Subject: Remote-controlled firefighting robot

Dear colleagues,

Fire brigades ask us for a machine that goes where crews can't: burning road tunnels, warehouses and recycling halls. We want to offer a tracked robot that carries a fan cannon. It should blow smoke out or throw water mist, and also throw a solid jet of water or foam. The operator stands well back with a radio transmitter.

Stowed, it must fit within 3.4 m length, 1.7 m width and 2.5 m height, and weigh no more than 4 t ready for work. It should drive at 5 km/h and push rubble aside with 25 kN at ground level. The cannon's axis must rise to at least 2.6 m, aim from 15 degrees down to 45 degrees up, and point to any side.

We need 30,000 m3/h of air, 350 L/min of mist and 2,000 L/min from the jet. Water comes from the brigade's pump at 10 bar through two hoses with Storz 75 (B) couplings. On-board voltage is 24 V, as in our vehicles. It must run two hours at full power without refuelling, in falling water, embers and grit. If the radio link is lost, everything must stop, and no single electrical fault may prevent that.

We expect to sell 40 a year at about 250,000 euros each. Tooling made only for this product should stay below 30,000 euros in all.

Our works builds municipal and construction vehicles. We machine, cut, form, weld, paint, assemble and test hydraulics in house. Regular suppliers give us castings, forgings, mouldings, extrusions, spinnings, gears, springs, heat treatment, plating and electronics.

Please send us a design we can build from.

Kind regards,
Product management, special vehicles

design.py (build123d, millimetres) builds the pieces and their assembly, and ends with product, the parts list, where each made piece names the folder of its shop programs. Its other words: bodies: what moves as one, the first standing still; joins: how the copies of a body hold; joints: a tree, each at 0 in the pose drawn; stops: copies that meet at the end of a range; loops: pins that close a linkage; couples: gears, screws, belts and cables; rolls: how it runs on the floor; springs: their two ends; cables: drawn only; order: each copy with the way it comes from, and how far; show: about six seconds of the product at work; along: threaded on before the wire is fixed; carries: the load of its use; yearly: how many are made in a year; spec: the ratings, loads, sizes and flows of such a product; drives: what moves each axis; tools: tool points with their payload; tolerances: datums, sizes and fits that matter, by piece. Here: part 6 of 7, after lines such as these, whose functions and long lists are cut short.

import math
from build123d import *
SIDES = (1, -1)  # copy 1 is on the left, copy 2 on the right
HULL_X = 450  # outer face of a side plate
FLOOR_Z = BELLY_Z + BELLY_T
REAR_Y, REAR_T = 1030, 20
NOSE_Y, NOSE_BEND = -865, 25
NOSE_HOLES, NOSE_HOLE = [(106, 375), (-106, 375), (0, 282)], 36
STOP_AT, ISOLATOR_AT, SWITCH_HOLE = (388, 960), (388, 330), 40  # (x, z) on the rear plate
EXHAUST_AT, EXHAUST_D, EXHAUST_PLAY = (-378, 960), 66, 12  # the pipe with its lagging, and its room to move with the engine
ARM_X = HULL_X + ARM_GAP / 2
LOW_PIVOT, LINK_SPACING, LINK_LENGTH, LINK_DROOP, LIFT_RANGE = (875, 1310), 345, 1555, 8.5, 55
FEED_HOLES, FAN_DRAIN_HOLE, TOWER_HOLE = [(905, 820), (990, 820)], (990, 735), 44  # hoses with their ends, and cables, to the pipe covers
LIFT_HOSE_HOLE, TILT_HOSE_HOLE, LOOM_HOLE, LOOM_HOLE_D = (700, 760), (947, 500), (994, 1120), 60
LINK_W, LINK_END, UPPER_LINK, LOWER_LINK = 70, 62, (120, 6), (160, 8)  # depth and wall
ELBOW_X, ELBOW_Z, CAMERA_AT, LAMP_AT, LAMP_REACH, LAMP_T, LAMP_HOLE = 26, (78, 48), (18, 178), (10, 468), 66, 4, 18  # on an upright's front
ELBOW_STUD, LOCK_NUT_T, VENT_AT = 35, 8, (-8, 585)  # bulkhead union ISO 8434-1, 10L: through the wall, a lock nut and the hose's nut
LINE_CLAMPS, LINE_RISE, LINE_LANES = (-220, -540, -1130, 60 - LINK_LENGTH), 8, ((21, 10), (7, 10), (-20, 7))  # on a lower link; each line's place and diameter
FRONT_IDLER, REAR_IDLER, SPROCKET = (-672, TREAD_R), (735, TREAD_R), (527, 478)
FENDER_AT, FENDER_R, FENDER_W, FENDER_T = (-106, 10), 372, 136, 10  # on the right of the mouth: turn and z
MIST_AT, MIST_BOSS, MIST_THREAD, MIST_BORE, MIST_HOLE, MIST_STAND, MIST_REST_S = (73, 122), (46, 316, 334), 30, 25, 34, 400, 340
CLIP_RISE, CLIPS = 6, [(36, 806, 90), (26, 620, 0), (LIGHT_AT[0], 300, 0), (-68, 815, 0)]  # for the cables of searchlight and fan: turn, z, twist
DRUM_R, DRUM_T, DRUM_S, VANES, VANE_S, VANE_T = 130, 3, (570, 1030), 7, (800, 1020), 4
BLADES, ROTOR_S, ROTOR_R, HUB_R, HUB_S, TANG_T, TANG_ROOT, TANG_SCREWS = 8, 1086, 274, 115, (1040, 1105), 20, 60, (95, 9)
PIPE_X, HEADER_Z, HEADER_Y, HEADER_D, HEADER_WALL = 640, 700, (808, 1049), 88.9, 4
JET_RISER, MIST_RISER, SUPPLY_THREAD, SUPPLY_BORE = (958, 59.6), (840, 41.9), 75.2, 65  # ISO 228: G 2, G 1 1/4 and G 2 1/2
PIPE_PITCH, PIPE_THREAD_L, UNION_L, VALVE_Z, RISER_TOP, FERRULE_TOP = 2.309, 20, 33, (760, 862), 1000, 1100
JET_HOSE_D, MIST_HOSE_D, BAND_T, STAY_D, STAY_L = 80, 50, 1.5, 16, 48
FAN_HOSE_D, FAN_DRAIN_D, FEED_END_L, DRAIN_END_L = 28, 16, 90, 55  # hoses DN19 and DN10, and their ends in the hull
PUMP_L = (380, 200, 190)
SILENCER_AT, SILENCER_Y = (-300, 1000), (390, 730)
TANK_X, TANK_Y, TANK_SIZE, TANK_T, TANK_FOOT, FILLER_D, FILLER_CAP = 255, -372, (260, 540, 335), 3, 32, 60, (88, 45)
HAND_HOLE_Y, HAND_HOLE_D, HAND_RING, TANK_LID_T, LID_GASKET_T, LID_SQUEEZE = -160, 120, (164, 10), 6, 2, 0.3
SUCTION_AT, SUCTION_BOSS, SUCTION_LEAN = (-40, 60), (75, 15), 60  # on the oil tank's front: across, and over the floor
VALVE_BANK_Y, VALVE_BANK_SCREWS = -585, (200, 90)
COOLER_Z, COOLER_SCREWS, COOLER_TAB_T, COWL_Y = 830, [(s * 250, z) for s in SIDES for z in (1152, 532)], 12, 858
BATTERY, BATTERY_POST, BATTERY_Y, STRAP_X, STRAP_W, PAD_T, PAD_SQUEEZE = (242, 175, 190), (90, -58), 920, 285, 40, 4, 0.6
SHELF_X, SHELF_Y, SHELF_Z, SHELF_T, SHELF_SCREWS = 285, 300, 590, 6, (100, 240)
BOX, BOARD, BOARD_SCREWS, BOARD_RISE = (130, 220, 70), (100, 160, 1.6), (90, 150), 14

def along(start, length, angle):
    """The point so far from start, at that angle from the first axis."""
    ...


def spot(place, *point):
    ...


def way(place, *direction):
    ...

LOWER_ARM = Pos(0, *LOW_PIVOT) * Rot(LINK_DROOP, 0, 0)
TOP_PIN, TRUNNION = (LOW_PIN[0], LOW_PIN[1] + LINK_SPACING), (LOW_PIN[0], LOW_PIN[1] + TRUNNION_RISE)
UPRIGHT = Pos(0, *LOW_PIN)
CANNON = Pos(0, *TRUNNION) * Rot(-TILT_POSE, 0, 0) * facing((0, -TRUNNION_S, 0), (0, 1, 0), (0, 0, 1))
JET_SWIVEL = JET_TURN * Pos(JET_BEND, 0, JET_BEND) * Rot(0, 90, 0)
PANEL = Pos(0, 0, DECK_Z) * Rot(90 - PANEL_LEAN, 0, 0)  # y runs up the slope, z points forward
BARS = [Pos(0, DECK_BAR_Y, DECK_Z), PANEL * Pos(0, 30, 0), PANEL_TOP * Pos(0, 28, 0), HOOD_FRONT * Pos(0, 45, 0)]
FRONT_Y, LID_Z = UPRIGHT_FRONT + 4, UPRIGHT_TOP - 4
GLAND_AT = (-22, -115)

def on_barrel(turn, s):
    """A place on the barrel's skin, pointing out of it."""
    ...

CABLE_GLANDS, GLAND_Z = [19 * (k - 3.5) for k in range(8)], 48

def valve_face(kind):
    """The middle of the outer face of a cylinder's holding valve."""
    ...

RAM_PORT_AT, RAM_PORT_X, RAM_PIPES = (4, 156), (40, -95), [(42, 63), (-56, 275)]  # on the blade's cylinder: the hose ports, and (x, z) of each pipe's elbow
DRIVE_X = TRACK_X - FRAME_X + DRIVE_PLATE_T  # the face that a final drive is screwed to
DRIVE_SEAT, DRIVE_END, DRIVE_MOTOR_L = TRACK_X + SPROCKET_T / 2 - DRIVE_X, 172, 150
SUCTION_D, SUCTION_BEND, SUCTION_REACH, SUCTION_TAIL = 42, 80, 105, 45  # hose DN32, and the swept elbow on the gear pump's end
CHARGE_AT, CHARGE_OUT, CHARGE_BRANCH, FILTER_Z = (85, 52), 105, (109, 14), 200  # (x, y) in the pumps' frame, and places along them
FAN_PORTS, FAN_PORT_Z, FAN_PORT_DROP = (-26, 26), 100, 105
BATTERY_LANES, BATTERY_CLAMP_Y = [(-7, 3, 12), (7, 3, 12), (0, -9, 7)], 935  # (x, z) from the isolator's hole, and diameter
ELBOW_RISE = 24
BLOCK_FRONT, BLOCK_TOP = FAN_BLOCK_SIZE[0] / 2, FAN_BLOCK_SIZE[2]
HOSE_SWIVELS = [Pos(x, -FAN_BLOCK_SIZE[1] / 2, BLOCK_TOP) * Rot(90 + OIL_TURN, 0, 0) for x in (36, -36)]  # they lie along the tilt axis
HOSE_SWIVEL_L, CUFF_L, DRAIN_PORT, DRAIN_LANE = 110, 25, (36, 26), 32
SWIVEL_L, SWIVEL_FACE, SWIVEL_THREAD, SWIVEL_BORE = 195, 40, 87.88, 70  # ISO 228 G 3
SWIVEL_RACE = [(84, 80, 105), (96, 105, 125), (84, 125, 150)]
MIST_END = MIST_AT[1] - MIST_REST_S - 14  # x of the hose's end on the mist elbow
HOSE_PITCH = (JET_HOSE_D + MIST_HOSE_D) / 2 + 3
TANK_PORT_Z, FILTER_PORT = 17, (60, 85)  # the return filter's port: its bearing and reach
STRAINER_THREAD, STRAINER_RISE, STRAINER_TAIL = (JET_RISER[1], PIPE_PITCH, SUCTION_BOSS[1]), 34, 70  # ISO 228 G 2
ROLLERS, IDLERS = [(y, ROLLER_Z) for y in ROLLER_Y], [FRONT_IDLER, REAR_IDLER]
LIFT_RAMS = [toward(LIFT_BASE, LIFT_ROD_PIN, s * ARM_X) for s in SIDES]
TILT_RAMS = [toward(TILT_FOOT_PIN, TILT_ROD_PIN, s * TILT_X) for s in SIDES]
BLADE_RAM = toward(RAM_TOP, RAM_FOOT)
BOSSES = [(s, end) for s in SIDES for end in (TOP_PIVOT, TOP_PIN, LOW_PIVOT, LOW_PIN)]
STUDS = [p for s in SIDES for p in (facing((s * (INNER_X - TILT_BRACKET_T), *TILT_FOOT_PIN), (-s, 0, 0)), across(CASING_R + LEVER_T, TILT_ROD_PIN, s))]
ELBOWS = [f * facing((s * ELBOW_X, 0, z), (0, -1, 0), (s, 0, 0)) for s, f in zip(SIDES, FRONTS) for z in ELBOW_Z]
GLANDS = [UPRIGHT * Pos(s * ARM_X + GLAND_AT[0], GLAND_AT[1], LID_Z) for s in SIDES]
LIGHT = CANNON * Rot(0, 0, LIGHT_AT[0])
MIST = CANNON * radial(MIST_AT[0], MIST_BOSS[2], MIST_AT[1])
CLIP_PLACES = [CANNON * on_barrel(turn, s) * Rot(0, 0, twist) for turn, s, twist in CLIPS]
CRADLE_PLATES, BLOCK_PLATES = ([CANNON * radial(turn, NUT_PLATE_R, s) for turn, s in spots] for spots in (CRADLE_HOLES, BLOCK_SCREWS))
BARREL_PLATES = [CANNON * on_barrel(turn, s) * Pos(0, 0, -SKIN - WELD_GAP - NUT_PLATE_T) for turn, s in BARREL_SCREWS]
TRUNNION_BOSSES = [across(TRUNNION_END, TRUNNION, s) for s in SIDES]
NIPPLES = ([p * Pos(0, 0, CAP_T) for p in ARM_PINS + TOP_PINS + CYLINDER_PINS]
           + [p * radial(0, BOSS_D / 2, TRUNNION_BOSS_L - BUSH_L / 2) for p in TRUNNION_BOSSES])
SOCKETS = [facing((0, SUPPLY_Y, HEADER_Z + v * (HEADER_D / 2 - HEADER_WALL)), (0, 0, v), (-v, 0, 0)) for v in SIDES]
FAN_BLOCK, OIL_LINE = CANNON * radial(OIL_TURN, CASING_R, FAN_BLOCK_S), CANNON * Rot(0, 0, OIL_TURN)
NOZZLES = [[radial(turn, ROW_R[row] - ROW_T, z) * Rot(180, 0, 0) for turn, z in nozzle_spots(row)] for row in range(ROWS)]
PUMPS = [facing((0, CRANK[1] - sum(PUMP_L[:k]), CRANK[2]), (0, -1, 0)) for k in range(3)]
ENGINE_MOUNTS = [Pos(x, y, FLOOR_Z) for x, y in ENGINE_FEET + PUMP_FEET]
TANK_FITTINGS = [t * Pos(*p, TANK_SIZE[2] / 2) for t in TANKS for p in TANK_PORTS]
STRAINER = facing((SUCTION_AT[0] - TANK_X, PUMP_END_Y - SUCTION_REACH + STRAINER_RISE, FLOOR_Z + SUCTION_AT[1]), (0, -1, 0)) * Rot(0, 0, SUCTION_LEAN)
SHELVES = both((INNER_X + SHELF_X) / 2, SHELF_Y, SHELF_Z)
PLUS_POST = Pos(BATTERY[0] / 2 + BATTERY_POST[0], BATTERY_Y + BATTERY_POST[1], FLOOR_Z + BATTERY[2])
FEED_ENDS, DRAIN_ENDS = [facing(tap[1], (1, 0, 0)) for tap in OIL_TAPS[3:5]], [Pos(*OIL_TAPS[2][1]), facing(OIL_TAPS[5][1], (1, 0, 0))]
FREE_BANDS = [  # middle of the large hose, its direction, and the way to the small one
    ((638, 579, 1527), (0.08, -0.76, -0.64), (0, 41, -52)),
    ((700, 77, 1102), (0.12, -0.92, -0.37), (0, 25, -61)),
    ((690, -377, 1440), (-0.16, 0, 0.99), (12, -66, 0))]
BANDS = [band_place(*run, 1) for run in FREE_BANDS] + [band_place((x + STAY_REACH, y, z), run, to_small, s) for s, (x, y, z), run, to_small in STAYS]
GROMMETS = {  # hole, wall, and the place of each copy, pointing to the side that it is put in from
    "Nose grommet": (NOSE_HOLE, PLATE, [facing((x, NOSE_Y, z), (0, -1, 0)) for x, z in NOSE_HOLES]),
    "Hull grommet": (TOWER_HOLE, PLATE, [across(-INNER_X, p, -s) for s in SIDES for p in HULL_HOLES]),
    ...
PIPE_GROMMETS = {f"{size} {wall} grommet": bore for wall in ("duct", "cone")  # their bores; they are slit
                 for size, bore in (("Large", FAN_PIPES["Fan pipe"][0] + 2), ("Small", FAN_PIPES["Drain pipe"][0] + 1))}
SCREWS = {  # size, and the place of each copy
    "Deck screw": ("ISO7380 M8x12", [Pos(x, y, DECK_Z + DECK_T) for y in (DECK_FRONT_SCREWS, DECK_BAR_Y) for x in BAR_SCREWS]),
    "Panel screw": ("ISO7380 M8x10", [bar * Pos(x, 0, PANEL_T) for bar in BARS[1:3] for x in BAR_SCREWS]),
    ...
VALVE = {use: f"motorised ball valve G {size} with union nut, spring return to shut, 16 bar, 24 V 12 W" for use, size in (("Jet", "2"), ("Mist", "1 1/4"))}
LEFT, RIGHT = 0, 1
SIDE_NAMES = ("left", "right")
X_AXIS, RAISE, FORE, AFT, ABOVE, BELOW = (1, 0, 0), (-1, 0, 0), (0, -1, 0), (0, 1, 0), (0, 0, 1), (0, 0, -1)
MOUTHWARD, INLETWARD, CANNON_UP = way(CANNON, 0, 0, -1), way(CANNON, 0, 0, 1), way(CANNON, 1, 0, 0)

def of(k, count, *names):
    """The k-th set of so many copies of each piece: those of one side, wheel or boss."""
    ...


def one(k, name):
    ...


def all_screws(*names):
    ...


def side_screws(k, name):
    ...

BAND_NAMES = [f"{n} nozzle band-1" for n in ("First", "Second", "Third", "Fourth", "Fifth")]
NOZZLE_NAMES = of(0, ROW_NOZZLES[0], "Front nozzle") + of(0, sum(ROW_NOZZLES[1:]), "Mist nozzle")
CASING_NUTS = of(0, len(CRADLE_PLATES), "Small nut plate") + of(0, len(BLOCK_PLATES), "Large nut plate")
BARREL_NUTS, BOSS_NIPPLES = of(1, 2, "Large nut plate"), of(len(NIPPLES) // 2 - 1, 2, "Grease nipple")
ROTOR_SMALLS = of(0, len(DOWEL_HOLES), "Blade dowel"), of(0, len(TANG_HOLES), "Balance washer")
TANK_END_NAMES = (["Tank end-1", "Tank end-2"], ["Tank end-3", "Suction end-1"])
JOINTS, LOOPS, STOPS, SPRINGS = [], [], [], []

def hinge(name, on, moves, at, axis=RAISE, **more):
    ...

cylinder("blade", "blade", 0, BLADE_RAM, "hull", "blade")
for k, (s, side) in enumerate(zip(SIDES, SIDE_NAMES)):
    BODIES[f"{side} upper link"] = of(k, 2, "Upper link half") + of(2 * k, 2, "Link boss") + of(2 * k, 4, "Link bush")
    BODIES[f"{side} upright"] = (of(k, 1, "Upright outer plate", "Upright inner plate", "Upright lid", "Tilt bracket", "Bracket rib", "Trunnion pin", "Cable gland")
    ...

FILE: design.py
LOOPS.append({"between": ["cannon", "right upright"], "at": (-ARM_X, *TRUNNION), "axis": X_AXIS})
hinge("fan", "cannon", "fan", spot(CANNON, 0, 0, ROTOR_S), INLETWARD)
hinge("jet swivel", "cannon", "jet hose end", spot(JET_SWIVEL, 0, 0, SWIVEL_RACE[1][1]), way(JET_SWIVEL, 0, 0, 1))

JOINS = []


def join(how, copy, *others):
    JOINS.extend([copy, other, how] for other in others)


def weld(copy, *others):
    join("weld", copy, *others)


join("glue", "Battery strap-1", "Battery pad-1")
join("clamp", "Jet band-1", "Jet collar-1")
join("crimp", "Drain pipe-1", *of(0, 2, "Small pipe union"))  # the cutting rings bite into the pipes
join("crimp", "Fan pipe-1", "Large pipe union-1", "Large pipe union-3")
join("crimp", "Fan pipe-2", "Large pipe union-2", "Large pipe union-4")
weld("Rear plate-1", *of(0, 2, "Towing eye"))
weld("Hood-1", "Inlet curb-1", "Rain cap-1")
weld("Belly pan-1", "Nose plate-1", "Rear plate-1", "Battery frame-1")
weld("Suction end-1", "Suction boss-1")
weld("Belly pan-1", "Battery cable clamp-1")
join("clamp", "Terminal fuse-1", "Battery-1")
weld("Nose plate-1", *of(0, 4, "Nose lug"), *of(0, 2, "Ram lug"))
weld("Mouldboard-1", "Blade back-1", "Cutting edge-1", *of(0, 2, "Blade end"))
weld("Blade back-1", *of(0, 2, "Blade end", "Push arm", "Blade lug"))
weld("Arm tie-1", "Gusset-2", "Gusset-4")
for n, carrier in enumerate(("Tower outer plate-1", "Tower outer plate-2", "Lower link half-3")):
    weld(one(n, "Hose stay"), carrier, one(len(FREE_BANDS) + n, "Hose band"))
weld("Barrel cone-1", *BARREL_NUTS)
weld("Lamp bracket-1", "Left upright front-1")
weld("Nose cone-1", *of(0, 1, "Barrel cone", "Lip guard", "Nose fender", "Hose rest", "Light lug"))
weld("Fan casing-1", "Barrel cone-1", "Inlet bell-1", *of(0, 2, "Duct rib", "Trunnion boss"), *CASING_NUTS)
for n, carrier in enumerate(("Fan casing-1", "Barrel cone-1", "Nose cone-1", "Fan casing-1")):
    weld(carrier, one(n, "Cable clip"))
weld("Bell rim-1", "Inlet bell-1", "Inlet ring-1")
weld("Fan duct-1", "Inlet ring-1", "Duct collar-1", *of(0, 2, "Duct rib", "Trunnion boss"), *of(0, VANES, "Stator vane"))
weld("Motor drum-1", *of(0, 1, "Motor bulkhead", "Spindle bulkhead", "Drum ring"), *of(0, VANES, "Stator vane"))
weld("Ring face-1", BAND_NAMES[0])
weld("Ring back-1", BAND_NAMES[-1])
weld("Ring jacket-1", *of(0, 1, "Ring face", "Ring back", "Mist boss"))
for band, following in zip(BAND_NAMES, BAND_NAMES[1:]):
    weld(band, following)
weld("Jet pipe-1", *of(0, 1, "Jet cradle", "Jet tip", "Jet collar"), *of(0, 2, "Straightener vane"))
weld("Jet elbow-1", "Jet collar-1", "Jet union-1")
weld("Water header-1", *of(0, 1, "Header cap", "Supply elbow", "Jet nipple", "Mist nipple"), *of(0, 2, "Header foot"))
weld("Supply pipe-1", "Supply elbow-1", "Header cap-2", *of(0, 2, "Supply spigot", "Weld socket"), *of(1, 2, "Header foot"))
for k, side in enumerate(SIDE_NAMES):
    weld(one(k, "Hull side"), *of(0, 1, "Nose plate", "Belly pan", "Rear plate"), *of(0, len(BARS), "Cross bar"),
         *of(k, 1, "Shelf", "Tower inner plate", "Tower back", "Tower step"))
    weld(one(k, "Tower outer plate"), *of(k, 1, "Tower back", "Tower step", "Tower lid"), *of(k, 2, "Cover tab"))
    weld(one(k, "Tower inner plate"), *of(k, 1, "Tower back", "Tower lid"), *of(2 + k, 2, "Cover tab"))
    weld(one(k, "Cover face"), f"{side.title()} cover wall-1")
    for n, plate in enumerate(of(k, 2, "Frame plate")):
        weld(plate, *of(k, 1, "Frame lid", "Frame bulkhead"), *of(2 * k + n, 2, "Guide bar"), of(2 * k + 1, 2, "Idler cheek")[(n + k) % 2])
    for stub, flange in zip(of(k, 2, "Mount stub"), of(k, 2, "Mount flange")):
        weld(stub, flange, one(2 * k + 1, "Frame plate"))
    weld(one(k, "Drive plate"), *of(k, 1, "Frame lid", "Drive rib"))
    weld(one(k, "Drive rib"), one(2 * k + 1, "Mount stub"))  # the rib ties the drive plate down against the track's pull
    weld(one(k, "Yoke plate"), one(k, "Spring guide"), *of(2 * k, 2, "Idler cheek"))
    weld(*of(k, 1, "Spring guide", "Guide nut"))
    for n, link in enumerate(("Upper link half", "Lower link half")):
        weld(*of(k, 2, link))
        for half in of(k, 2, link):
            weld(half, *of(2 * k + n, 2, "Link boss"))
    for gusset, half in zip(of(k, 2, "Gusset"), of(k, 2, "Lower link half")):
        weld(gusset, half)
        weld(half, *of(k, len(LINE_CLAMPS), "Line clamp"))
    for plate in (f"{side.title()} upright front-1", one(k, "Upright lid")):
        weld(plate, *of(k, 1, "Upright outer plate", "Upright inner plate"))
    weld(*of(k, 1, "Tilt bracket", "Bracket rib"), one(2 * k, "Cylinder stud"))
    weld(one(k, "Tilt lever"), one(k, "Trunnion boss"), one(2 * k + 1, "Cylinder stud"))
    weld(one(k, "Tank top"), *of(k, 1, "Tank bottom", "Filler cap", "Hand hole ring"), *TANK_END_NAMES[k], *of(k, 2, "Tank port"))
    weld(one(k, "Tank bottom"), *TANK_END_NAMES[k], one(k, "Drain boss"))
    for plate in of(k, 1, "Tilt bracket", "Upright inner plate"):
        join("press", plate, *of(k, 2, "Bracket dowel"))
    join("press", *of(k, 1, "Push arm", "Blade bush"))
    join("press", *of(k, 1, "Trunnion boss", "Trunnion bush", "Trunnion plug"))
    for pin in ("Blade pin", "Rod pin"):
        join("snap", *of(k, 1, f"{pin} circlip", pin))
    join("snap", one(k, "Ram pin circlip"), ("Upper ram pin-1", "Lower ram pin-1")[k])
for n in range(len(BOSSES)):
    join("press", one(n, "Link boss"), *of(n, 2, "Link bush"))
for n in range(len(STUDS)):
    join("snap", *of(n, 1, "Stud circlip", "Cylinder stud"))
WHEELS = {"Roller": ("Track roller", "Roller axle", 2 * len(ROLLERS)), "Idler": ("Idler", "Idler axle", 2 * len(IDLERS)),
          "Fan": ("Bearing sleeve", "Fan shaft", 1)}
for use in ("Roller", "Idler"):
    housing, axle, count = WHEELS[use]
    for n in range(count):
        join("press", one(n, housing), *of(n, 2, f"{use} bearing outer ring", f"{use} seal"))
        join("press", one(n, axle), *of(n, 2, f"{use} spacer"))
for n in range(BLADES):
    for part_ in ("Fan hub-1", one(n, "Fan blade")):
        join("press", part_, *of(n, 2, "Blade dowel"))
join("press", "Fan shaft-1", *of(0, 2, "Fan bearing inner ring"))


# Order of assembly

def put(names, toward_, travel, *then):
    """then: further moves on the way out."""
    way_in = {"path": [tuple(travel * v for v in toward_), *then]} if then else {"from": tuple(toward_), "travel": travel}
    return [{"put": [names] if isinstance(names, str) else names, **way_in}]


def each(names, toward_, travel):
    return [step for name in names for step in put(name, toward_, travel)]


def start(*names):
    return [{"put": list(names)}]


def group(name, toward_, travel, *steps):
    return [{"group": name, "steps": [step for some in steps for step in some]}, *put(f"@{name}", toward_, travel)]


def along_axes(names, places, travel, *then):
    """Each copy comes in along its own axis; those that share one go in together."""
    ways = {}
    for name, place in zip(names, places):
        ways.setdefault(way(place, 0, 0, 1), []).append(name)
    return [step for axis, batch in ways.items() for step in put(batch, axis, travel, *then)]


def screw_in(name, copies_=None, travel=0, then=()):
    names = copies_ or all_screws(name)
    size, places = SCREWS[name]
    return along_axes(names, [places[int(c.split("-")[-1]) - 1] for c in names], travel or int(size.split("x")[1]) + 5, *then)


def push_in(name, *then):
    places = GROMMETS[name][2]
    return along_axes(of(0, len(places), name), places, 30, *then)


def wheel(use, n, axis=X_AXIS):
    """The axle goes into its housing, and a bearing is pressed in from each end."""
    housing, axle, _ = WHEELS[use]
    steps = [*start(one(n, housing)), *put(one(n, axle), axis, 220)]
    for e, end in enumerate((axis, tuple(-v for v in axis))):
        steps += put(of(2 * n + e, 1, f"{use} bearing inner ring", f"{use} bearing outer ring"), end, 110)
        if use != "Fan":
            steps += each(of(2 * n + e, 1, f"{use} spacer", f"{use} seal"), end, 45)
    return steps


def track_unit(k):
    side, out, inward = SIDE_NAMES[k], (SIDES[k], 0, 0), (-SIDES[k], 0, 0)
    outer, inner = of(k, 2, "Frame plate")
    return group(f"{side} track unit", out, 200, start(inner), put(of(k, 1, "Frame bulkhead") + of(k, 4, "Guide bar") + of(2 * k + 1, 2, "Idler cheek"), out,
            200), put(outer, out, 40),
                 put(one(k, "Frame lid"), ABOVE, 40), put(of(k, 2, "Mount stub"), inward, 40), put(of(k, 2, "Mount flange"), inward, 40),
                 put(one(k, "Drive plate"), ABOVE, 40), put(one(k, "Drive rib"), ABOVE, 220),
                 group(f"{side} recoil unit", FORE, 1000, start(one(k, "Yoke plate")), put(of(2 * k, 2, "Idler cheek"), FORE, 40),
                       each(of(k, 1, "Spring guide", "Guide nut"), AFT, 40), put(one(k, "Recoil spring"), AFT, 400),
                       put(one(k, "Spring seat"), AFT, 40), screw_in("Recoil bolt", [one(k, "Recoil bolt")]),
                       each(of(k, 1, "Bolt lock", "Track adjuster"), AFT, 40),
                       screw_in("Seat screw", side_screws(k, "Seat screw")),
                       group(f"{side} front idler", FORE, 200, wheel("Idler", 2 * k)), screw_in("Axle set screw", of(2 * k, 2, "Axle set screw"))),
                 put(one(k, "Adjuster nut"), AFT, 40), group(f"{side} rear idler", AFT, 200, wheel("Idler", 2 * k + 1),
                                                             *[put(one(2 * k + e, "Idler shim"), (s, 0, 0), 30) for e, s in enumerate(SIDES)]),
                 screw_in("Axle set screw", of(2 * k + 1, 2, "Axle set screw")),
                 *[group(f"{side} roller {n + 1}", BELOW, 120, wheel("Roller", 5 * k + n)) for n in range(len(ROLLERS))],
                 screw_in("Roller bolt", side_screws(k, "Roller bolt")),
                 group(f"{side} final drive", out, 320, start(*of(k, 1, "Final drive case", "Final drive hub")), put(one(k, "Sprocket"), inward, 260),
                       screw_in("Sprocket screw", side_screws(k, "Sprocket screw"))),
                 screw_in("Drive screw", side_screws(k, "Drive screw")), put(one(k, "Access cover"), out, 20),
                 screw_in("Access screw", side_screws(k, "Access screw")),
                 [{"put": [one(k, "Rubber track")], "in_place": "wound"}])  # it is endless: levered on with the adjuster slack, then tensioned


HOIST, OUT_OF_MOUTH = (0, 0, 1100), way(CANNON, 0, 0, -400)


def hull_wall(k):
    out = (SIDES[k], 0, 0)
    return [*put(one(k, "Hull side"), out, 40), *put(one(k, "Tower inner plate"), ABOVE, 40), *put(of(k, 1, "Tower back", "Tower step"), out, 120),
            *put(one(k, "Tower lid"), out, 120),
            *put(one(k, "Tower outer plate"), out, 40), *put(of(k, 2, "Cover tab"), out, 40), *put(one(k, "Shelf"), AFT, 200, HOIST),
            *put(of(2 + k, 2, "Cover tab"), ABOVE, 600)]


def link(name, k, n):
    """Two channels and two bosses."""
    return [*start(one(2 * k, name)), *put(one(2 * k + 1, name), (-SIDES[k], 0, 0), 40), *put(of(2 * k + n, 2, "Link boss"), (SIDES[k], 0, 0), 110)]


def bushes(k, n):
    """They go in last, once the welded link is bored."""
    names = of(2 * k + n, 4, "Link bush")
    return [*put(names[::2], (SIDES[k], 0, 0), 50), *put(names[1::2], (-SIDES[k], 0, 0), 50)]


def lower_link(k):
    return [*link("Lower link half", k, 1), *put(one(2 * k, "Gusset"), (SIDES[k], 0, 0), 30), *put(one(2 * k + 1, "Gusset"), (-SIDES[k], 0, 0), 30),
            *put(of(k, len(LINE_CLAMPS), "Line clamp"), ABOVE, 30)]


def upright(k):
    side, out = SIDE_NAMES[k], (SIDES[k], 0, 0)
    fittings = [*put("Lamp bracket-1", FORE, 40), *put("Camera-1", FORE, 30), *push_in("Upright grommet", (100, 0, 0)),
                *put(["Warning lamp-1", "Warning lamp lens-1"], FORE, 30),
                *put("Lamp nut-1", AFT, 14, (100, 0, 0))] if k == LEFT else []
    return group(f"{side} upright", FORE, 260, start(one(k, "Upright inner plate")), put(f"{side.title()} upright front-1", out, 40),
                 put(one(k, "Upright lid"), ABOVE, 40), put(one(k, "Upright outer plate"), out, 40),
                 fittings, each(of(k, 2, "Bulkhead elbow"), FORE, 45), each(of(k, 2, "Bulkhead nut"), AFT, 300), put(one(k, "Cable gland"), ABOVE, 30))


def pin_lower_arm(k):
    out, inward = (SIDES[k], 0, 0), (-SIDES[k], 0, 0)
    return [*put([one(3 * k, "Arm pin"), one(k, "Rod pin")], out, 150), *put(one(k, "Rod pin circlip"), inward, 15)]


def hang_upright(k):
    """The upper link and then the upright: each is pinned before the next piece is lifted."""
    out, inward = (SIDES[k], 0, 0), (-SIDES[k], 0, 0)
    return [*group(f"{SIDE_NAMES[k]} upper link", FORE, 300, link("Upper link half", k, 0), bushes(k, 0)), *put(one(k, "Top pin"), inward, 150),
            *put(one(k, "Top cap"), out, 20), *upright(k), *put(of(k, 3, "Arm pin")[1:], out, 150)]


def tilt_gear(k):
    side, out, inward = SIDE_NAMES[k], (SIDES[k], 0, 0), (-SIDES[k], 0, 0)
    return [*put(of(k, 1, "Tilt cylinder barrel", "Tilt cylinder rod"), out, 70), *put(one(2 * k + 1, "Stud circlip"), out, 10),
            *group(f"{side} tilt bracket", out, 60, start(one(k, "Tilt bracket")), put([one(2 * k, "Cylinder stud"), one(k, "Bracket rib")], inward, 20)),
            *put(one(2 * k, "Stud circlip"), inward, 10)]


def tank(k):
    """The left one holds the fuel, the right one the oil."""
    return group(f"{SIDE_NAMES[k]} tank", ABOVE, 450, start(one(k, "Tank top")), put(one(k, "Hand hole ring"), BELOW, 350),
                 put(one(k, "Tank bottom"), BELOW, 40), put(TANK_END_NAMES[k][0], AFT, 40), put(TANK_END_NAMES[k][1], FORE, 40),
                 put("Suction boss-1", FORE, 40) if k == RIGHT else [], put(of(k, 2, "Tank port") + [one(k, "Filler cap")], ABOVE, 320),
                 each(of(k, 1, "Drain boss", "Drain plug"), BELOW, 25), put(one(k, "Hand hole gasket"), ABOVE, 50),
                 put(("Tank lid-1", "Return filter-1")[k], ABOVE, 300), screw_in("Hand hole screw", side_screws(k, "Hand hole screw")))


NOZZLE_RING = group("nozzle ring", MOUTHWARD, 260, start(BAND_NAMES[0]), each(BAND_NAMES[1:], INLETWARD, 20), put("Ring face-1", MOUTHWARD, 20),
                    put("Ring jacket-1", INLETWARD, 230),
                    put("Ring back-1", INLETWARD, 50), put("Mist boss-1", way(MIST, 0, 0, 1), 30),
                    along_axes(NOZZLE_NAMES, [CANNON * p for row in NOZZLES for p in row], 60, OUT_OF_MOUTH))
JET_PIPE = group("jet pipe", CANNON_UP, 60, start("Jet pipe-1"), put("Jet tip-1", MOUTHWARD, 70), each(of(0, 2, "Straightener vane"), INLETWARD, 240),
                 each(["Jet collar-1", "Jet band-1", "Jet elbow-1"], INLETWARD, 30),
                 put("Jet union-1", way(JET_SWIVEL, 0, 0, 1), 30), put("Jet cradle-1", way(CANNON, -1, 0, 0), 30),
                 put(["Jet swivel body-1", "Jet swivel rotor-1"], way(JET_SWIVEL, 0, 0, 1), 30))

BARREL = [  # the bosses are welded to the casing from outside and to the duct from inside, before the levers and the vanes are in the torch's way
    *start("Fan duct-1"), *put("Duct rib-1", INLETWARD, 380),
    *group("fan casing", INLETWARD, 380, start("Fan casing-1"),
           along_axes(CASING_NUTS, [p * Rot(180, 0, 0) for p in CRADLE_PLATES + BLOCK_PLATES], 30, OUT_OF_MOUTH)),
    *put("Duct rib-2", INLETWARD, 120), *along_axes(of(0, 2, "Trunnion boss"), TRUNNION_BOSSES, 110),
    *group("motor drum", INLETWARD, 600, start("Motor drum-1"), put(["Motor bulkhead-1", "Spindle bulkhead-1"], INLETWARD, 280),
           put("Drum ring-1", MOUTHWARD, 20), put(of(0, VANES, "Stator vane"), INLETWARD, 300)),
    *group("barrel cone", MOUTHWARD, 640, start("Barrel cone-1"), along_axes(BARREL_NUTS, [p * Rot(180, 0, 0) for p in BARREL_PLATES], 30, way(CANNON, 0, 0, 400))),
    *put("Duct collar-1", MOUTHWARD, 50), *put("Nose cone-1", MOUTHWARD, 280),
    *put("Inlet bell-1", INLETWARD, 120), *put("Inlet ring-1", INLETWARD, 170), *put("Bell rim-1", INLETWARD, 20),
    *put("Lip guard-1", way(CANNON, -1, 0, 0), 30), *put("Nose fender-1", way(CANNON * Rot(0, 0, FENDER_AT[0]), 1, 0, 0), 30),
    *put("Hose rest-1", way(MIST, 0, 0, 1), 20), *put("Light lug-1", way(LIGHT, 1, 0, 0), 20), *along_axes(of(0, len(CLIPS), "Cable clip"), CLIP_PLACES, 20),
    *[step for k, s in enumerate(SIDES) for step in each([one(k, "Tilt lever"), one(2 * k + 1, "Cylinder stud")], (s, 0, 0), 110)],
    *along_axes(of(0, 2, "Trunnion bush"), TRUNNION_BOSSES, 60), *put(BOSS_NIPPLES, AFT, 20),
    *along_axes(of(0, 2, "Trunnion plug"), [p * Rot(180, 0, 0) for p in TRUNNION_BOSSES], 30, way(CANNON, 0, 0, 400)),
    *screw_in("Barrel screw"), *screw_in("Lever screw"), *screw_in("Lever plug")]
OIL_OUT, THROUGH_MOUTH = way(OIL_LINE, 1, 0, 0), way(CANNON, 0, 0, -1000)
FAN_PIPING = [
    *put(["Large pipe union-1", "Large pipe union-2", "Small pipe union-1"], OIL_OUT, 120, THROUGH_MOUTH),
    *[step for name in PIPE_GROMMETS for step in push_in(name, THROUGH_MOUTH)],
    *put("Drain pipe-1", OIL_OUT, 320), *put(of(0, 2, "Fan pipe"), OIL_OUT, 320),
    *group("fan valve block", INLETWARD, 30, start("Fan valve block-1"), put(["Small pipe union-2", *of(1, 2, "Large pipe union")], MOUTHWARD, 25)),
    *screw_in("Block screw")]
FAN = [
    *group("fan spindle", INLETWARD, 520, wheel("Fan", 0, MOUTHWARD), put("Key-1", CANNON_UP, 12), put("Fan coupling-1", MOUTHWARD, 60),
           screw_in("Coupling set screw", travel=25), put("Key-2", CANNON_UP, 12)),
    *put("Bearing cap-1", INLETWARD, 280), *screw_in("Sleeve screw"), *put(["Fan motor-1", "Fan motor shaft-1"], MOUTHWARD, 850), *screw_in("Motor screw"),
    *FAN_PIPING, *put("Drum cover-1", MOUTHWARD, 580), *screw_in("Drum screw"),
    *group("rotor", INLETWARD, 280, start("Fan hub-1"), *[put(one(n, "Fan blade"), way(CANNON * Rot(0, 0, 360 * n / BLADES), 1, 0, 0), 100)
                                                          for n in range(BLADES)],
           put(ROTOR_SMALLS[0], INLETWARD, 45), put("Clamp disc-1", INLETWARD, 60), put(ROTOR_SMALLS[1], INLETWARD, 20), screw_in("Blade screw")),
    *put("Shaft washer-1", INLETWARD, 210), *screw_in("Hub screw"), *put("Inlet guard-1", INLETWARD, 20), *screw_in("Guard screw")]
# Hull, links, uprights and duct are welded in jigs, on dummy pins through their pivot holes, which are cut 0.6 to 0.8 small.
# They are too large for the mill: a portable boring bar then finishes each pivot in one line through the weldment;
# on the cannon its 40 mm bar passes through both bosses and the drum. The cannon is then dipped in primer, which fills and leaves its double wall
# by the weep holes and the ribs' vents.
ORDER = [  # each weldment is painted before anything is fitted to it; hoses and cables go in before the covers
    # Hull and undercarriage
    *start("Belly pan-1"), *put("Nose plate-1", FORE, 40), *put("Rear plate-1", AFT, 40), *put(of(0, 4, "Nose lug") + of(0, 2, "Ram lug"), FORE, 40),
    *put(of(0, 2, "Towing eye"), AFT, 40), *put(["Battery frame-1", "Battery cable clamp-1"], ABOVE, 200), *hull_wall(LEFT),
    *put(of(0, len(BARS), "Cross bar"), (-1, 0, 0), 40), *hull_wall(RIGHT), *each(["Hose stay-1", "Hose band-4"], X_AXIS, 20),
    *each(["Hose stay-2", "Hose band-5"], (-1, 0, 0), 20), *push_in("Nose grommet"),
    *push_in("Hull grommet"), *push_in("Tower grommet"), *push_in("Switch grommet"),
    *track_unit(LEFT), *track_unit(RIGHT), *screw_in("Mount bolt", travel=250, then=[HOIST]),

    # Power pack and controls
    *[step for k in (LEFT, RIGHT) for step in put(one(k, "Battery"), ABOVE, 50, (0, -200, 0), HOIST)],
    *group("battery strap", ABOVE, 1100, start("Battery strap-1"), put("Battery pad-1", BELOW, 210)), *screw_in("Strap bolt"),
    *put("Terminal fuse-1", ABOVE, 30),
    *put(["Control box-1", "Radio receiver-1"], ABOVE, 50, (0, 200, 0), HOIST), *screw_in("Box screw"), *put("Control board-1", ABOVE, 80),
    *screw_in("Board screw"), *put("Control box lid-1", ABOVE, 30), *screw_in("Lid screw"),
    *[step for n in range(len(ENGINE_MOUNTS)) for step in put(of(n, 1, "Engine mount bell", "Engine mount core"), ABOVE, 30)], *screw_in("Engine mount bolt"),
    *put(of(0, 1, "Diesel engine", "Engine fan", "Fan ring", "Fan ring lip", "Air cleaner", "Silencer"), ABOVE, 1100),
    *screw_in("Engine bolt", all_screws("Engine bolt")[::2], 90, [(0, -150, 0), HOIST]),
    *[step for k, s in enumerate(SIDES) for step in screw_in("Engine bolt", [one(2 * k + 1, "Engine bolt")], 90, [(s * 170, 0, 0), HOIST])],
    *put("Cooler-1", ABOVE, 1300), *screw_in("Cooler bolt"),
    *put(["Travel pump-1", "Charge filter-1"], FORE, 400, HOIST), *screw_in("Pump bolt", of(0, 2, "Pump bolt"), 45, [(0, 0, 130), (0, -235, 0), HOIST]),
    *put("Fan pump-1", FORE, 60, HOIST), *screw_in("Pump bolt", of(1, 2, "Pump bolt"), 42, [HOIST]),
    *tank(LEFT), *tank(RIGHT), *screw_in("Tank bolt"), *put("Suction strainer-1", FORE, 120, (0, 0, 150), (275, 0, 0), (0, 170, 0), HOIST),
    *put("Valve bank-1", ABOVE, 100, (0, 100, 0), HOIST), *screw_in("Valve bank screw"),
    *put("Gear pump-1", FORE, 45, (0, 0, 60), HOIST), *put(of(0, 2, "Pump foot"), ABOVE, 500), *screw_in("Pump foot bolt", then=[HOIST]),
    *screw_in("Gear pump bolt", then=[HOIST]), *put("Suction elbow-1", FORE, 25, (30, 0, 115), (0, 110, 0), HOIST),
    *put("Sump hatch-1", BELOW, 20), *screw_in("Sump hatch screw"),
    *group("hood", ABOVE, 800, start("Hood-1"), each(["Inlet curb-1", "Rain cap-1"], ABOVE, 30)), *screw_in("Hood screw"),

    # Arms and cannon
    *[step for k in (LEFT, RIGHT) for step in put(of(k, 1, "Lift cylinder barrel", "Lift cylinder rod"), FORE, 220)
      + put(one(k, "Cylinder pin"), (SIDES[k], 0, 0), 140)], *screw_in("Cylinder cap screw"),
    *group("lower arm", (0, -0.8, 0.6), 600, lower_link(LEFT), put("Arm tie-1", (-1, 0, 0), 40),
           group("right lower link", (-1, 0, 0), 40, lower_link(RIGHT), each(["Hose stay-3", "Hose band-6"], (-1, 0, 0), 20)),
           bushes(LEFT, 1), bushes(RIGHT, 1)),
    *pin_lower_arm(LEFT), *pin_lower_arm(RIGHT), *hang_upright(LEFT), *hang_upright(RIGHT), *screw_in("Tower cap screw"), *screw_in("Top cap screw"),
    *along_axes(of(0, len(NIPPLES) - 2, "Grease nipple"), NIPPLES, 20),
    *group("cannon", FORE, 700, BARREL, FAN, NOZZLE_RING, screw_in("Ring screw", travel=60, then=[OUT_OF_MOUTH]), put("Mist elbow-1", way(MIST, 0, 0, 1), 40),
           JET_PIPE, screw_in("Cradle screw"),
           put(["Searchlight-1", "Searchlight ring-1"], way(LIGHT, 1, 0, 0), 40), screw_in("Light screw"),
           tilt_gear(LEFT), tilt_gear(RIGHT)),
    *put("Trunnion pin-1", X_AXIS, 190), *put("Trunnion pin-2", (-1, 0, 0), 190), *screw_in("Upright cap screw"),
    *screw_in("Bracket screw", travel=110, then=[(0, -1100, 0)]),
    *[step for k, s in enumerate(SIDES) for step in put(of(k, 2, "Bracket dowel"), (-s, 0, 0), 110, (0, -1100, 0))],

    # Blade
    *put(["Blade cylinder barrel-1", "Blade cylinder rod-1"], FORE, 80), *put("Upper ram pin-1", X_AXIS, 110),
    *group("blade", FORE, 250, start("Mouldboard-1"), put("Blade back-1", AFT, 60), put("Cutting edge-1", FORE, 30), put("Blade end-1", X_AXIS, 30),
           put("Blade end-2", (-1, 0, 0), 30),
           put(of(0, 2, "Push arm", "Blade lug"), AFT, 30), put(of(0, 2, "Blade bush"), X_AXIS, 40)),
    *put(["Blade pin-1", "Lower ram pin-1"], X_AXIS, 80), *put("Blade pin-2", (-1, 0, 0), 80),
    *put(["Blade pin circlip-1", *of(0, 2, "Ram pin circlip")], (-1, 0, 0), 12), *put("Blade pin circlip-2", X_AXIS, 12),

    # Water supply, fittings and covers
    *group("water header", AFT, 400, start("Water header-1"), each(["Header foot-2", "Header cap-1"], FORE, 200),
           each(["Header foot-1", "Supply elbow-1"], AFT, 80), put(["Jet nipple-1", "Mist nipple-1"], ABOVE, 40),
           group("supply pipe", (-1, 0, 0), 40, start("Supply pipe-1"), put("Header foot-3", X_AXIS, 260), each(["Header foot-4", "Header cap-2"], (-1, 0, 0), 80),
                 put(of(0, 2, "Supply spigot"), AFT, 40), along_axes(of(0, 2, "Weld socket"), SOCKETS, 20)),
           put(of(0, 2, "Supply coupling"), AFT, 30), along_axes(["Relief valve-1", "Drain cock-1"], SOCKETS, 20),
           put([f"{use} valve gasket-1" for use in VALVE], ABOVE, 20), *[put(of(0, 1, f"{use} valve", f"{use} valve nut"), ABOVE, 30) for use in VALVE]),
    *group("fan line block", (-1, 0, 0), 150, start("Fan line block-1"), put([*of(0, 2, "Fan feed hose end"), "Fan drain hose end-2"], X_AXIS, 25),
           put("Fan drain hose end-1", ABOVE, 25)),
    *screw_in("Header bolt", travel=150), *screw_in("Supply pipe bolt", travel=150),
    *put(of(0, 1, "Fan return hose end", "Fan pressure hose end"), ABOVE, 30, (-200, 0, 0)), *put(of(0, 1, "Large riser", "Small riser"), ABOVE, 30, (200, 0, 0)),
    *put(of(0, 1, "Large hose coupling", "Small hose coupling"), ABOVE, 30, (200, 0, 0)),
    *along_axes(of(0, len(FREE_BANDS), "Hose band"), BANDS, 20),
    *put(["Aerial-1", "Beacon-1", "Beacon lens-1"], ABOVE, 30),
    *put(of(0, 1, "Emergency stop button", "Emergency stop head", "Battery isolator", "Isolator handle"), AFT, 30), *screw_in("Switch screw"),
    *[step for k, (s, side) in enumerate(zip(SIDES, SIDE_NAMES))
      for step in group(f"{side} pipe cover", (s, 0, 0), 170, start(f"{side.title()} cover wall-1"), put(one(k, "Cover face"), (s, 0, 0), 20))
      + put(one(k, "Side hatch"), (s, 0, 0), 20)], *screw_in("Cover screw"), *screw_in("Hatch screw"),
    *put("Deck cover-1", ABOVE, 40), *screw_in("Deck screw"), *push_in("Filler collar"),
    *put("Louvre panel-1", way(PANEL, 0, 0, 1), 30), *screw_in("Panel screw"),
    *put("Rear grille-1", AFT, 15, HOIST), *screw_in("Grille screw")]


# Hoses and cables
#
# Supply: two 12 V 60 Ah batteries in series, with a 250 A fuse on the plus post, and the engine's 24 V 45 A alternator.
#   The isolator's first pole (250 A) feeds the starter, the
#   alternator and, by the engine's own 30 A fuse, its controller, glow and starter relays. Its second pole feeds J4 of the control board from the
#   battery's side through a 15 A fuse, so that opening it also stops the engine. All return by the engine's earth stud to the batteries' minus.
# Rail +24V (15 A), with a blade fuse to each cable: radio receiver and encoders (J5, 1 A), beacon (J6), camera and lamps (J8, 1 A); the board's 5 V (0.1 A).
# Stop circuit, two channels: each runs from one stop relay of the receiver (J5; open on the transmitter's stop or loss of radio) through one contact
#   of the stop button (J3) to the coil of one relay on the board. The contacts of the two relays lie in series between +24V and VDRIVE.
#   The coils hold on from VDRIVE, so a stop stays until the operator starts anew; the controller allows that only if the relays' rest contacts show
#   that both have opened, and it drops them itself when an encoder shows a move that wasn't asked for.
# Rail VDRIVE (11 A), with a fuse to each branch: valve bank, pumps, water valves, and the engine's run line (terminal 15). On a stop the pumps go
#   to neutral, the track brakes close, the holding valves shut, the water valves spring shut and the engine stops.
# Outputs, each a low-side switch of 1 A with a freewheel diode:
#   J1, valve bank cable: lift up and down, tilt up and down, blade up and down, 0.75 A each
#   J2, pump and engine cable: left and right track forward and back, brake release, fan pump, 0.75 A each; starter relay and run line, 0.2 A each
#   J6, beacon cable: 0.35 A.  J7, water valve cable: jet and mist, 0.5 A each.  J8, arm cable: searchlight and warning lamp, 0.9 A
# Inputs, over CAN by the receiver's hub (J5): both track speed encoders, the lift, tilt and blade position encoders,
#   the fan speed encoder and the engine controller. The camera's video pair runs from J8 to J5.
# No two plugs on the board are alike: J4 (supply) is a Mini-Fit Jr 2x2, with two 8 A contacts a pole; the others are Micro-Fit 3.0,
#   J3 (stop button) 1x4, J6 2x1, J7 2x2, J8 2x3, J1 2x4, J2 2x5, and J5 2x6 with its four end positions empty
# The plugs on the units, the hoses' end fittings and the splices where a lead branches are not drawn

CABLES = []
RUBBER, BRAID, BRASS, RED_CORE = "black rubber", "stainless steel", "#6b5a30 rubber", "red plastic"


def bent(body, r, *corners):
    """Straight runs between corners, with a bend of radius r at each."""
    points = [Vector(*c) for c in corners]
    ways = [(b - a).normalized() for a, b in zip(points, points[1:])]
    stations = [(points[0], ways[0])]
    for corner, come, go in zip(points[1:], ways, ways[1:]):
        cut = r * math.tan(math.radians(come.get_angle(go)) / 2)
        stations += [(corner - come * cut, come), (corner + go * cut, go)]
    stations.append((points[-1], ways[-1]))
    return [[body, tuple(p), tuple(w)] for k, (p, w) in enumerate(stations) if k == 0 or (p - stations[k - 1][0]).length > 1]


def flowing(*stations):
    """A hanging hose: a station without a direction heads from the one before it to the one after."""
    points = [Vector(*s[1]) for s in stations]
    heading = lambda k: tuple(((points[k] - points[k - 1]).normalized() + (points[k + 1] - points[k]).normalized()).normalized())
    return [[s[0], s[1], s[2] if len(s) > 2 else heading(k)] for k, s in enumerate(stations)]


def on(body, place, point, direction):
    return [body, spot(place, *point), way(place, *direction)]


def cable(d, finish, *runs):
    CABLES.append({"d": d, "finish": finish, "through": [station for run in runs for station in run]})


def laid(d, finish, *corners, body="hull", then=(), r=None):
    cable(d, finish, bent(body, r or 3.1 * d, *corners), then)


def in_band(body, n, small):
    return on(body, BANDS[n], (HOSE_PITCH * small, 0, 0), ABOVE)


def from_riser(s, y):
    return ["hull", (s * PIPE_X, y, FERRULE_TOP), ABOVE]


def hanging(body, x, *spots):
    return [(body, (x, y, z)) for y, z in spots]


# On the left, water to the jet pipe and the mist ring. On the right, each heat sheath holds a hose of the fan motor (ISO 18752, compact, DN19, 350 bar:
# 28 mm outside, least bend radius 120 mm), and the larger one also its case drain (EN 857 1SC, DN10: 16 mm outside, 60 mm).
cable(JET_HOSE_D, BRAID, flowing(from_riser(1, JET_RISER[0]), ("hull", (652, 975, 1290)), in_band("hull", 3, 0), ("lower arm", (632, 798, 1591)),
                                 in_band("lower arm", 0, 0),
                                 ("lower arm", (660, 307, 1289)), in_band("lower arm", 1, 0), *hanging("lower arm", 715, (-141, 1081), (-333, 1219)),
                                 in_band("left upright", 2, 0),
                                 ("left upright", (640, -336, 1634)), ("left upright", (520, -283, 1852)), on("jet hose end", JET_SWIVEL, (0, 0, SWIVEL_L), BELOW)))
cable(MIST_HOSE_D, BRAID, flowing(from_riser(1, MIST_RISER[0]), ("hull", (625, 880, 1260)), in_band("hull", 3, 1), ("lower arm", (614, 783, 1519)),
                                  in_band("lower arm", 0, 1),
                                  ("lower arm", (660, 385, 1229)), in_band("lower arm", 1, 1), *hanging("lower arm", 722, (-146, 1005), (-389, 1130)),
                                  in_band("left upright", 2, 1),
                                  ("left upright", (655, -486, 1684)), ("cannon", (595, -648, 1847)), ("cannon", (480, -930, 1835)),
                                  on("cannon", MIST, (MIST_END, 0, MIST_STAND - MIST_BOSS[2]), X_AXIS)))
FAN_HOSE_BEND, FAN_DRAIN_BEND = 120, 60
SHEATHS = [  # diameter, riser, (x, y, z) of the crown and ahead of it, (y, z) in the sag, and (x, y, z) beside the upright
    (JET_HOSE_D, JET_RISER[0], [(-645, 720, 1590), (-635, 520, 1500)], [(90, 1055), (-170, 966), (-440, 1090)], [(-680, -560, 1400), (-720, -650, 1690)]),
    # Beside the upright the pressure hose swings wide: that is its slack for full lift with the cannon tilted down
    (MIST_HOSE_D, MIST_RISER[0], [(-675, 720, 1520), (-698, 565, 1462)], [(60, 1110), (-170, 1036), (-300, 1035)], [(-735, -560, 1170), (-725, -470, 1680)])]
for small, (d, y, crown, sag, rise) in enumerate(SHEATHS):
    cable(d, BRAID, flowing(from_riser(-1, y), in_band("hull", 4, small), ("lower arm", crown[0], (-0.1 * small, -1, 0)), ("lower arm", crown[1], (0, -0.72, -0.69)),
                            in_band("lower arm", 5, small), *hanging("lower arm", -640 - 55 * small, *sag), ("right upright", rise[0]),
                            ("right upright", rise[1], (0.1, -0.22, 0.97)), on("cannon", FAN_BLOCK * HOSE_SWIVELS[small], (0, 0, HOSE_SWIVEL_L), BELOW)))
# The case drain, where it leaves the sheath at either end
cable(FAN_DRAIN_D, RUBBER, [on("hull", DRAIN_ENDS[0], (0, 0, DRAIN_END_L), ABOVE), ["hull", (-PIPE_X, JET_RISER[0] - DRAIN_LANE, FERRULE_TOP - 30), ABOVE]])
cable(FAN_DRAIN_D, RUBBER, [on("cannon", FAN_BLOCK * HOSE_SWIVELS[0], (0, DRAIN_LANE, HOSE_SWIVEL_L - CUFF_L), BELOW),
                            on("cannon", FAN_BLOCK * HOSE_SWIVELS[0], (0, DRAIN_LANE + 19, HOSE_SWIVEL_L - CUFF_L - 45), (0, 0.73, -0.68)),
                            on("cannon", FAN_BLOCK, (*DRAIN_PORT, BLOCK_TOP + 4), BELOW)])


def over_link(k, lane):
    """From a tower, through the clamps on its lower link, into the upright."""
    clamps = [(y, LOWER_LINK[0] / 2 + LINE_RISE) for y in LINE_CLAMPS]
    return [on("lower arm", LOWER_ARM, (SIDES[k] * (ARM_X + lane), y, z), FORE) for y, z in ((10, 125), *clamps)]


def in_upright(k, r, *corners):
    """The loop that pays out as the link swings down behind the upright; corners are (lane, y, z)."""
    return bent(f"{SIDE_NAMES[k]} upright", r, *[spot(UPRIGHT, SIDES[k] * (ARM_X + lane), y, z) for lane, y, z in corners])


def into_tower(k, lane, z):
    s = SIDES[k]
    return [(s * 395, LOOM_HOLE[0], z), (s * (ARM_X + lane), LOOM_HOLE[0], z), (s * (ARM_X + lane), LOOM_HOLE[0], LOW_PIVOT[1])]


def low_into_tower(k, lane, y, z):
    """Out of the engine bay below the exhaust, and up inside a tower."""
    s = SIDES[k]
    return [(s * (ARM_X + lane), y, z), (s * (ARM_X + lane), y, 900), (s * (ARM_X + lane), LOOM_HOLE[0], 1050), (s * (ARM_X + lane), LOOM_HOLE[0], LOW_PIVOT[1])]


# Oil, fuel, coolant and exhaust; inside the hull every oil and fuel hose lies below the exhaust, and 100 mm or more from its lagging
BANK_REAR, MOTOR_X = VALVE_BANK_Y + 60, DRIVE_X - DRIVE_MOTOR_L
FUEL_PORTS, OIL_PORTS = ([spot(p, 0, 45, TANK_PORT_Z) for p in ports] for ports in (TANK_FITTINGS[:2], TANK_FITTINGS[2:]))
PORT_Z, LOOP_Y = OIL_PORTS[0][2], LIFT_HOSE_HOLE[0] + 95


def lift_loop(k, lane):
    """The upper leg of the loop behind a lift cylinder, to the back of its valve block. It has its full length when the arm is down, and slack above."""
    _, below, along_ = valve_face("lift")
    return [on(f"{SIDE_NAMES[k]} lift barrel", LIFT_RAMS[k], (SIDES[k] * lane, below + 14, z), ABOVE) for z in (-45, along_ - 28)]


for k, s in enumerate(SIDES):
    upright_ = f"{SIDE_NAMES[k]} upright"
    for d, y, z in ((22, 0, 24), (22, 0, -24), (10, 40, 0), (10, -40, 0)):  # to a final drive's motor and brake, and its case drain
        laid(d, RUBBER, *[(s * x, v, SPROCKET[1] + z)
                          for x, v in ((52, 70 + y / 5), (335 - y / 5, 70 + y / 5), (335 - y / 5, SPROCKET[0] + y), (MOTOR_X, SPROCKET[0] + y))])
    for n, e in enumerate(SIDES):
        lane, (y, z) = 10 - 10 * e, (LIFT_HOSE_HOLE[0] + 9 * e, LIFT_HOSE_HOLE[1])
        bank, wall, x = s * (17 + 8 * e), s * (392 + 9 * e), s * (ARM_X + lane)
        laid(14, RUBBER, (bank, BANK_REAR, 284), (bank, -9 * e, 284), (wall, -9 * e, 284), (wall, y, 284), (wall, y, z), (x, y, z), (x, LOOP_Y, z),
             then=lift_loop(k, lane))
        lane, (y, z) = LINE_LANES[n][0], TILT_HOSE_HOLE
        loop = in_upright(k, 31, (lane, 36, 92.4), (lane, -10, 85.5), (lane, -22, 190 - 8 * e), (lane, -90, 190 - 8 * e), (ELBOW_X - 14 * n, -90, ELBOW_Z[n]),
                          (ELBOW_X, FRONT_Y + ELBOW_STUD, ELBOW_Z[n]))
        bank, wall = s * (15 + 7 * e), s * (325 + 7 * e)
        laid(10, BRAID, (bank, BANK_REAR, 262), (bank, 35 - 7 * e, 262), (wall, 35 - 7 * e, 262), (wall, y, 262), (wall, y, z - 8 * e),
             *low_into_tower(k, lane, y, z - 8 * e), then=over_link(k, lane) + loop[1:])
        cable(10, BRAID, [on(upright_, ELBOWS[2 * k + n], (-24, 0, ELBOW_RISE), RAISE),
                          on(f"{SIDE_NAMES[k]} tilt barrel", TILT_RAMS[k], (s * 14, 32, valve_face("tilt")[2] + 15 * e), (-s, 0, 0))])
    x, z = NOSE_HOLES[k]
    laid(16, BRASS, (s * 66, VALVE_BANK_Y - 30, FLOOR_Z + 130), (s * 66, VALVE_BANK_Y - 30, FLOOR_Z + 205), (x, -800, z), (x, NOSE_Y, z),
         then=[on("blade barrel", BLADE_RAM, (RAM_PORT_X[k], RAM_PORT_AT[0] - 20 * k, RAM_PORT_AT[1]), (RAISE, AFT)[k])])
STRAINER_END, PUMP_INLET = spot(STRAINER, STRAINER_TAIL, 0, STRAINER_RISE), spot(PUMPS[2], -SUCTION_BEND - SUCTION_TAIL, 0, PUMP_L[2] + SUCTION_REACH)
laid(SUCTION_D, RUBBER, STRAINER_END, (STRAINER_END[0] + (PUMP_INLET[2] - STRAINER_END[2]) / math.tan(math.radians(SUCTION_LEAN)), *PUMP_INLET[1:]), PUMP_INLET)
# Charge oil passes its own filter into the travel pump, and on to the fan pump; what the circuits don't take leaves by their case drains
laid(26, RUBBER, spot(PUMPS[2], *CHARGE_AT, CHARGE_OUT), spot(PUMPS[0], *CHARGE_AT, FILTER_Z + 45))
laid(18, RUBBER, spot(PUMPS[0], *CHARGE_BRANCH, FILTER_Z + 45), spot(PUMPS[1], *CHARGE_BRANCH, 110), spot(PUMPS[1], 52, CHARGE_BRANCH[1], 110))
laid(26, RUBBER, (-52, 20, 485), (-150, 20, 485), (OIL_PORTS[0][0], 20, PORT_Z), OIL_PORTS[0])
laid(18, RUBBER, (-52, -300, 485), (-109, -300, 485), (-109, -45, 485), (-52, -45, 485))
# The cylinders' oil: to the valve bank, and back by the cooler and the return filter
laid(16, RUBBER, (-25, -545, 532), (-25, -545, 585), (75, -565, 585), (75, -565, FLOOR_Z + 130))
laid(20, RUBBER, (-35, BANK_REAR, 345), (-35, -395, 345), (-90, -330, 345), (-90, -200, 410), (-90, 115, 410), (-295, 115, 410), (-295, 760, 410), (-280, 760, 680),
     (-280, COWL_Y, 680))
FILTER_LINE = [(*along((-TANK_X, TANK_Y + HAND_HOLE_Y), FILTER_PORT[1] + more, FILTER_PORT[0]), PORT_Z) for more in (45, 0)]
laid(20, RUBBER, (-245, COWL_Y, PORT_Z), (-245, 130, PORT_Z), (FILTER_LINE[0][0], 20, PORT_Z), *FILTER_LINE)
# From the fan line block: the fan's two hoses to its pump, and its motor's case drain to the tank
FEED_X = FEED_ENDS[0].position.X + FEED_END_L + FAN_HOSE_BEND

for end, x, cross, z in zip(FEED_ENDS, FAN_PORTS, (20, 60), (365, 325)):
    first, last = spot(end, 0, 0, FEED_END_L), spot(PUMPS[1], x, -FAN_PORT_DROP, FAN_PORT_Z - 70)
    laid(FAN_HOSE_D, RUBBER, first, (FEED_X, *first[1:]), (FEED_X, first[1], z), (FEED_X, cross, z), (x, cross, last[2]), last, r=FAN_HOSE_BEND)
laid(FAN_DRAIN_D, RUBBER, spot(DRAIN_ENDS[1], 0, 0, DRAIN_END_L), (-392, *FAN_DRAIN_HOLE), (-392, FAN_DRAIN_HOLE[0], 405), (-392, 810, 405), (FEED_X, 735, 405),
     (FEED_X, 0, 405), (OIL_PORTS[1][0], 0, PORT_Z), OIL_PORTS[1], r=FAN_DRAIN_BEND)
for port, x, end in zip(FUEL_PORTS, (200, 170), (370, 330)):  # fuel
    laid(12, RUBBER, port, (port[0], 0, PORT_Z), (x, 100, PORT_Z), (x, end, PORT_Z), (125, end, PORT_Z))
for x, z in ((125, 600), (115, 760)):  # coolant
    laid(36, RUBBER, (x, 740, z), (280, 740, z), (280, COWL_Y, z))
laid(EXHAUST_D, BRAID, (-330, SILENCER_Y[1], 975), (-330, SILENCER_Y[1] + 45, 975), (EXHAUST_AT[0], 880, EXHAUST_AT[1]),
     (EXHAUST_AT[0], REAR_Y + 60, EXHAUST_AT[1]))  # a 50 mm pipe in its lagging

# Battery cables
POST_Y, POST_Z, PANEL_Y = BATTERY_Y + BATTERY_POST[1], FLOOR_Z + BATTERY[2] + 10, REAR_Y + REAR_T + 4
FUSE_END = spot(PLUS_POST, 50, 0, 16)
(PLUS_X, PLUS_Z), (STARTER_X, STARTER_Z), (FEED_LANE_X, FEED_LANE_Z) = [(ISOLATOR_AT[0] + x, ISOLATOR_AT[1] + z) for x, z, _ in BATTERY_LANES]
laid(12, RUBBER, (-22, POST_Y, POST_Z), (22, POST_Y, POST_Z))
laid(12, RUBBER, (-211, POST_Y - 9, POST_Z), (-211, 740, POST_Z), (-125, 740, POST_Z))
laid(12, RED_CORE, FUSE_END, (PLUS_X, *FUSE_END[1:]), (PLUS_X, POST_Y, PLUS_Z), (PLUS_X, PANEL_Y, PLUS_Z))
laid(12, RED_CORE, (STARTER_X, PANEL_Y, STARTER_Z), (STARTER_X, 840, STARTER_Z), (290, 700, 410), (165, 600, 475), (165, 480, 475))
laid(8, RED_CORE, (-158, 630, 625), (-158, 150, 625), (165, 150, 625), (165, 420, 625), (165, 420, 517))
laid(6, RED_CORE, (165, 455, 517), (165, 455, 600), (140, 490, 600), (140, 520, 600))  # from the starter to the engine's fuse and controller

PLUG_X, PLUG_H, LOOM_Z, ENCODER_Z = -33, 10, SHELF_Z + GLAND_Z, LIFT_HOSE_HOLE[1] + 13


def from_board(n, x):
    """From plug J1 to J8 out through its gland, to the lane at x."""
    y = CABLE_GLANDS[n - 1]
    return [spot(SHELVES[0], PLUG_X, y, BOARD_RISE + PLUG_H), spot(SHELVES[0], PLUG_X, y, GLAND_Z), (x, SHELF_Y + y, LOOM_Z)]


def from_receiver(n, x):
    y = CABLE_GLANDS[n - 1]
    return [spot(SHELVES[1], 80, y, GLAND_Z), (-x, SHELF_Y + y, LOOM_Z)]


def up_upright(k, end):
    lane, y = LINE_LANES[2][0], GLAND_AT[1]
    loop = in_upright(k, 22, (lane, -50, 81), (lane, y - 16, 66), (lane, y - 16, 200), (lane, y, 300))
    return loop[:-1] + [on(f"{SIDE_NAMES[k]} upright", GLANDS[k], (0, 0, z), ABOVE) for z in (-150, -40, end)]


def round_barrel(turn, s, heading):
    return on("cannon", CANNON * on_barrel(turn, s), (0, 0, CLIP_RISE), heading)


def to_lift_encoder(k):
    """From the hull's wall, in a loop beside the hoses, to the valve block of a lift cylinder."""
    s, y = SIDES[k], LIFT_HOSE_HOLE[0]
    return bent("hull", 20, (s * HULL_X, y, ENCODER_Z), (s * (ARM_X - 20), y, ENCODER_Z), (s * (ARM_X - 20), LOOP_Y, ENCODER_Z))[1:] + lift_loop(k, -20)
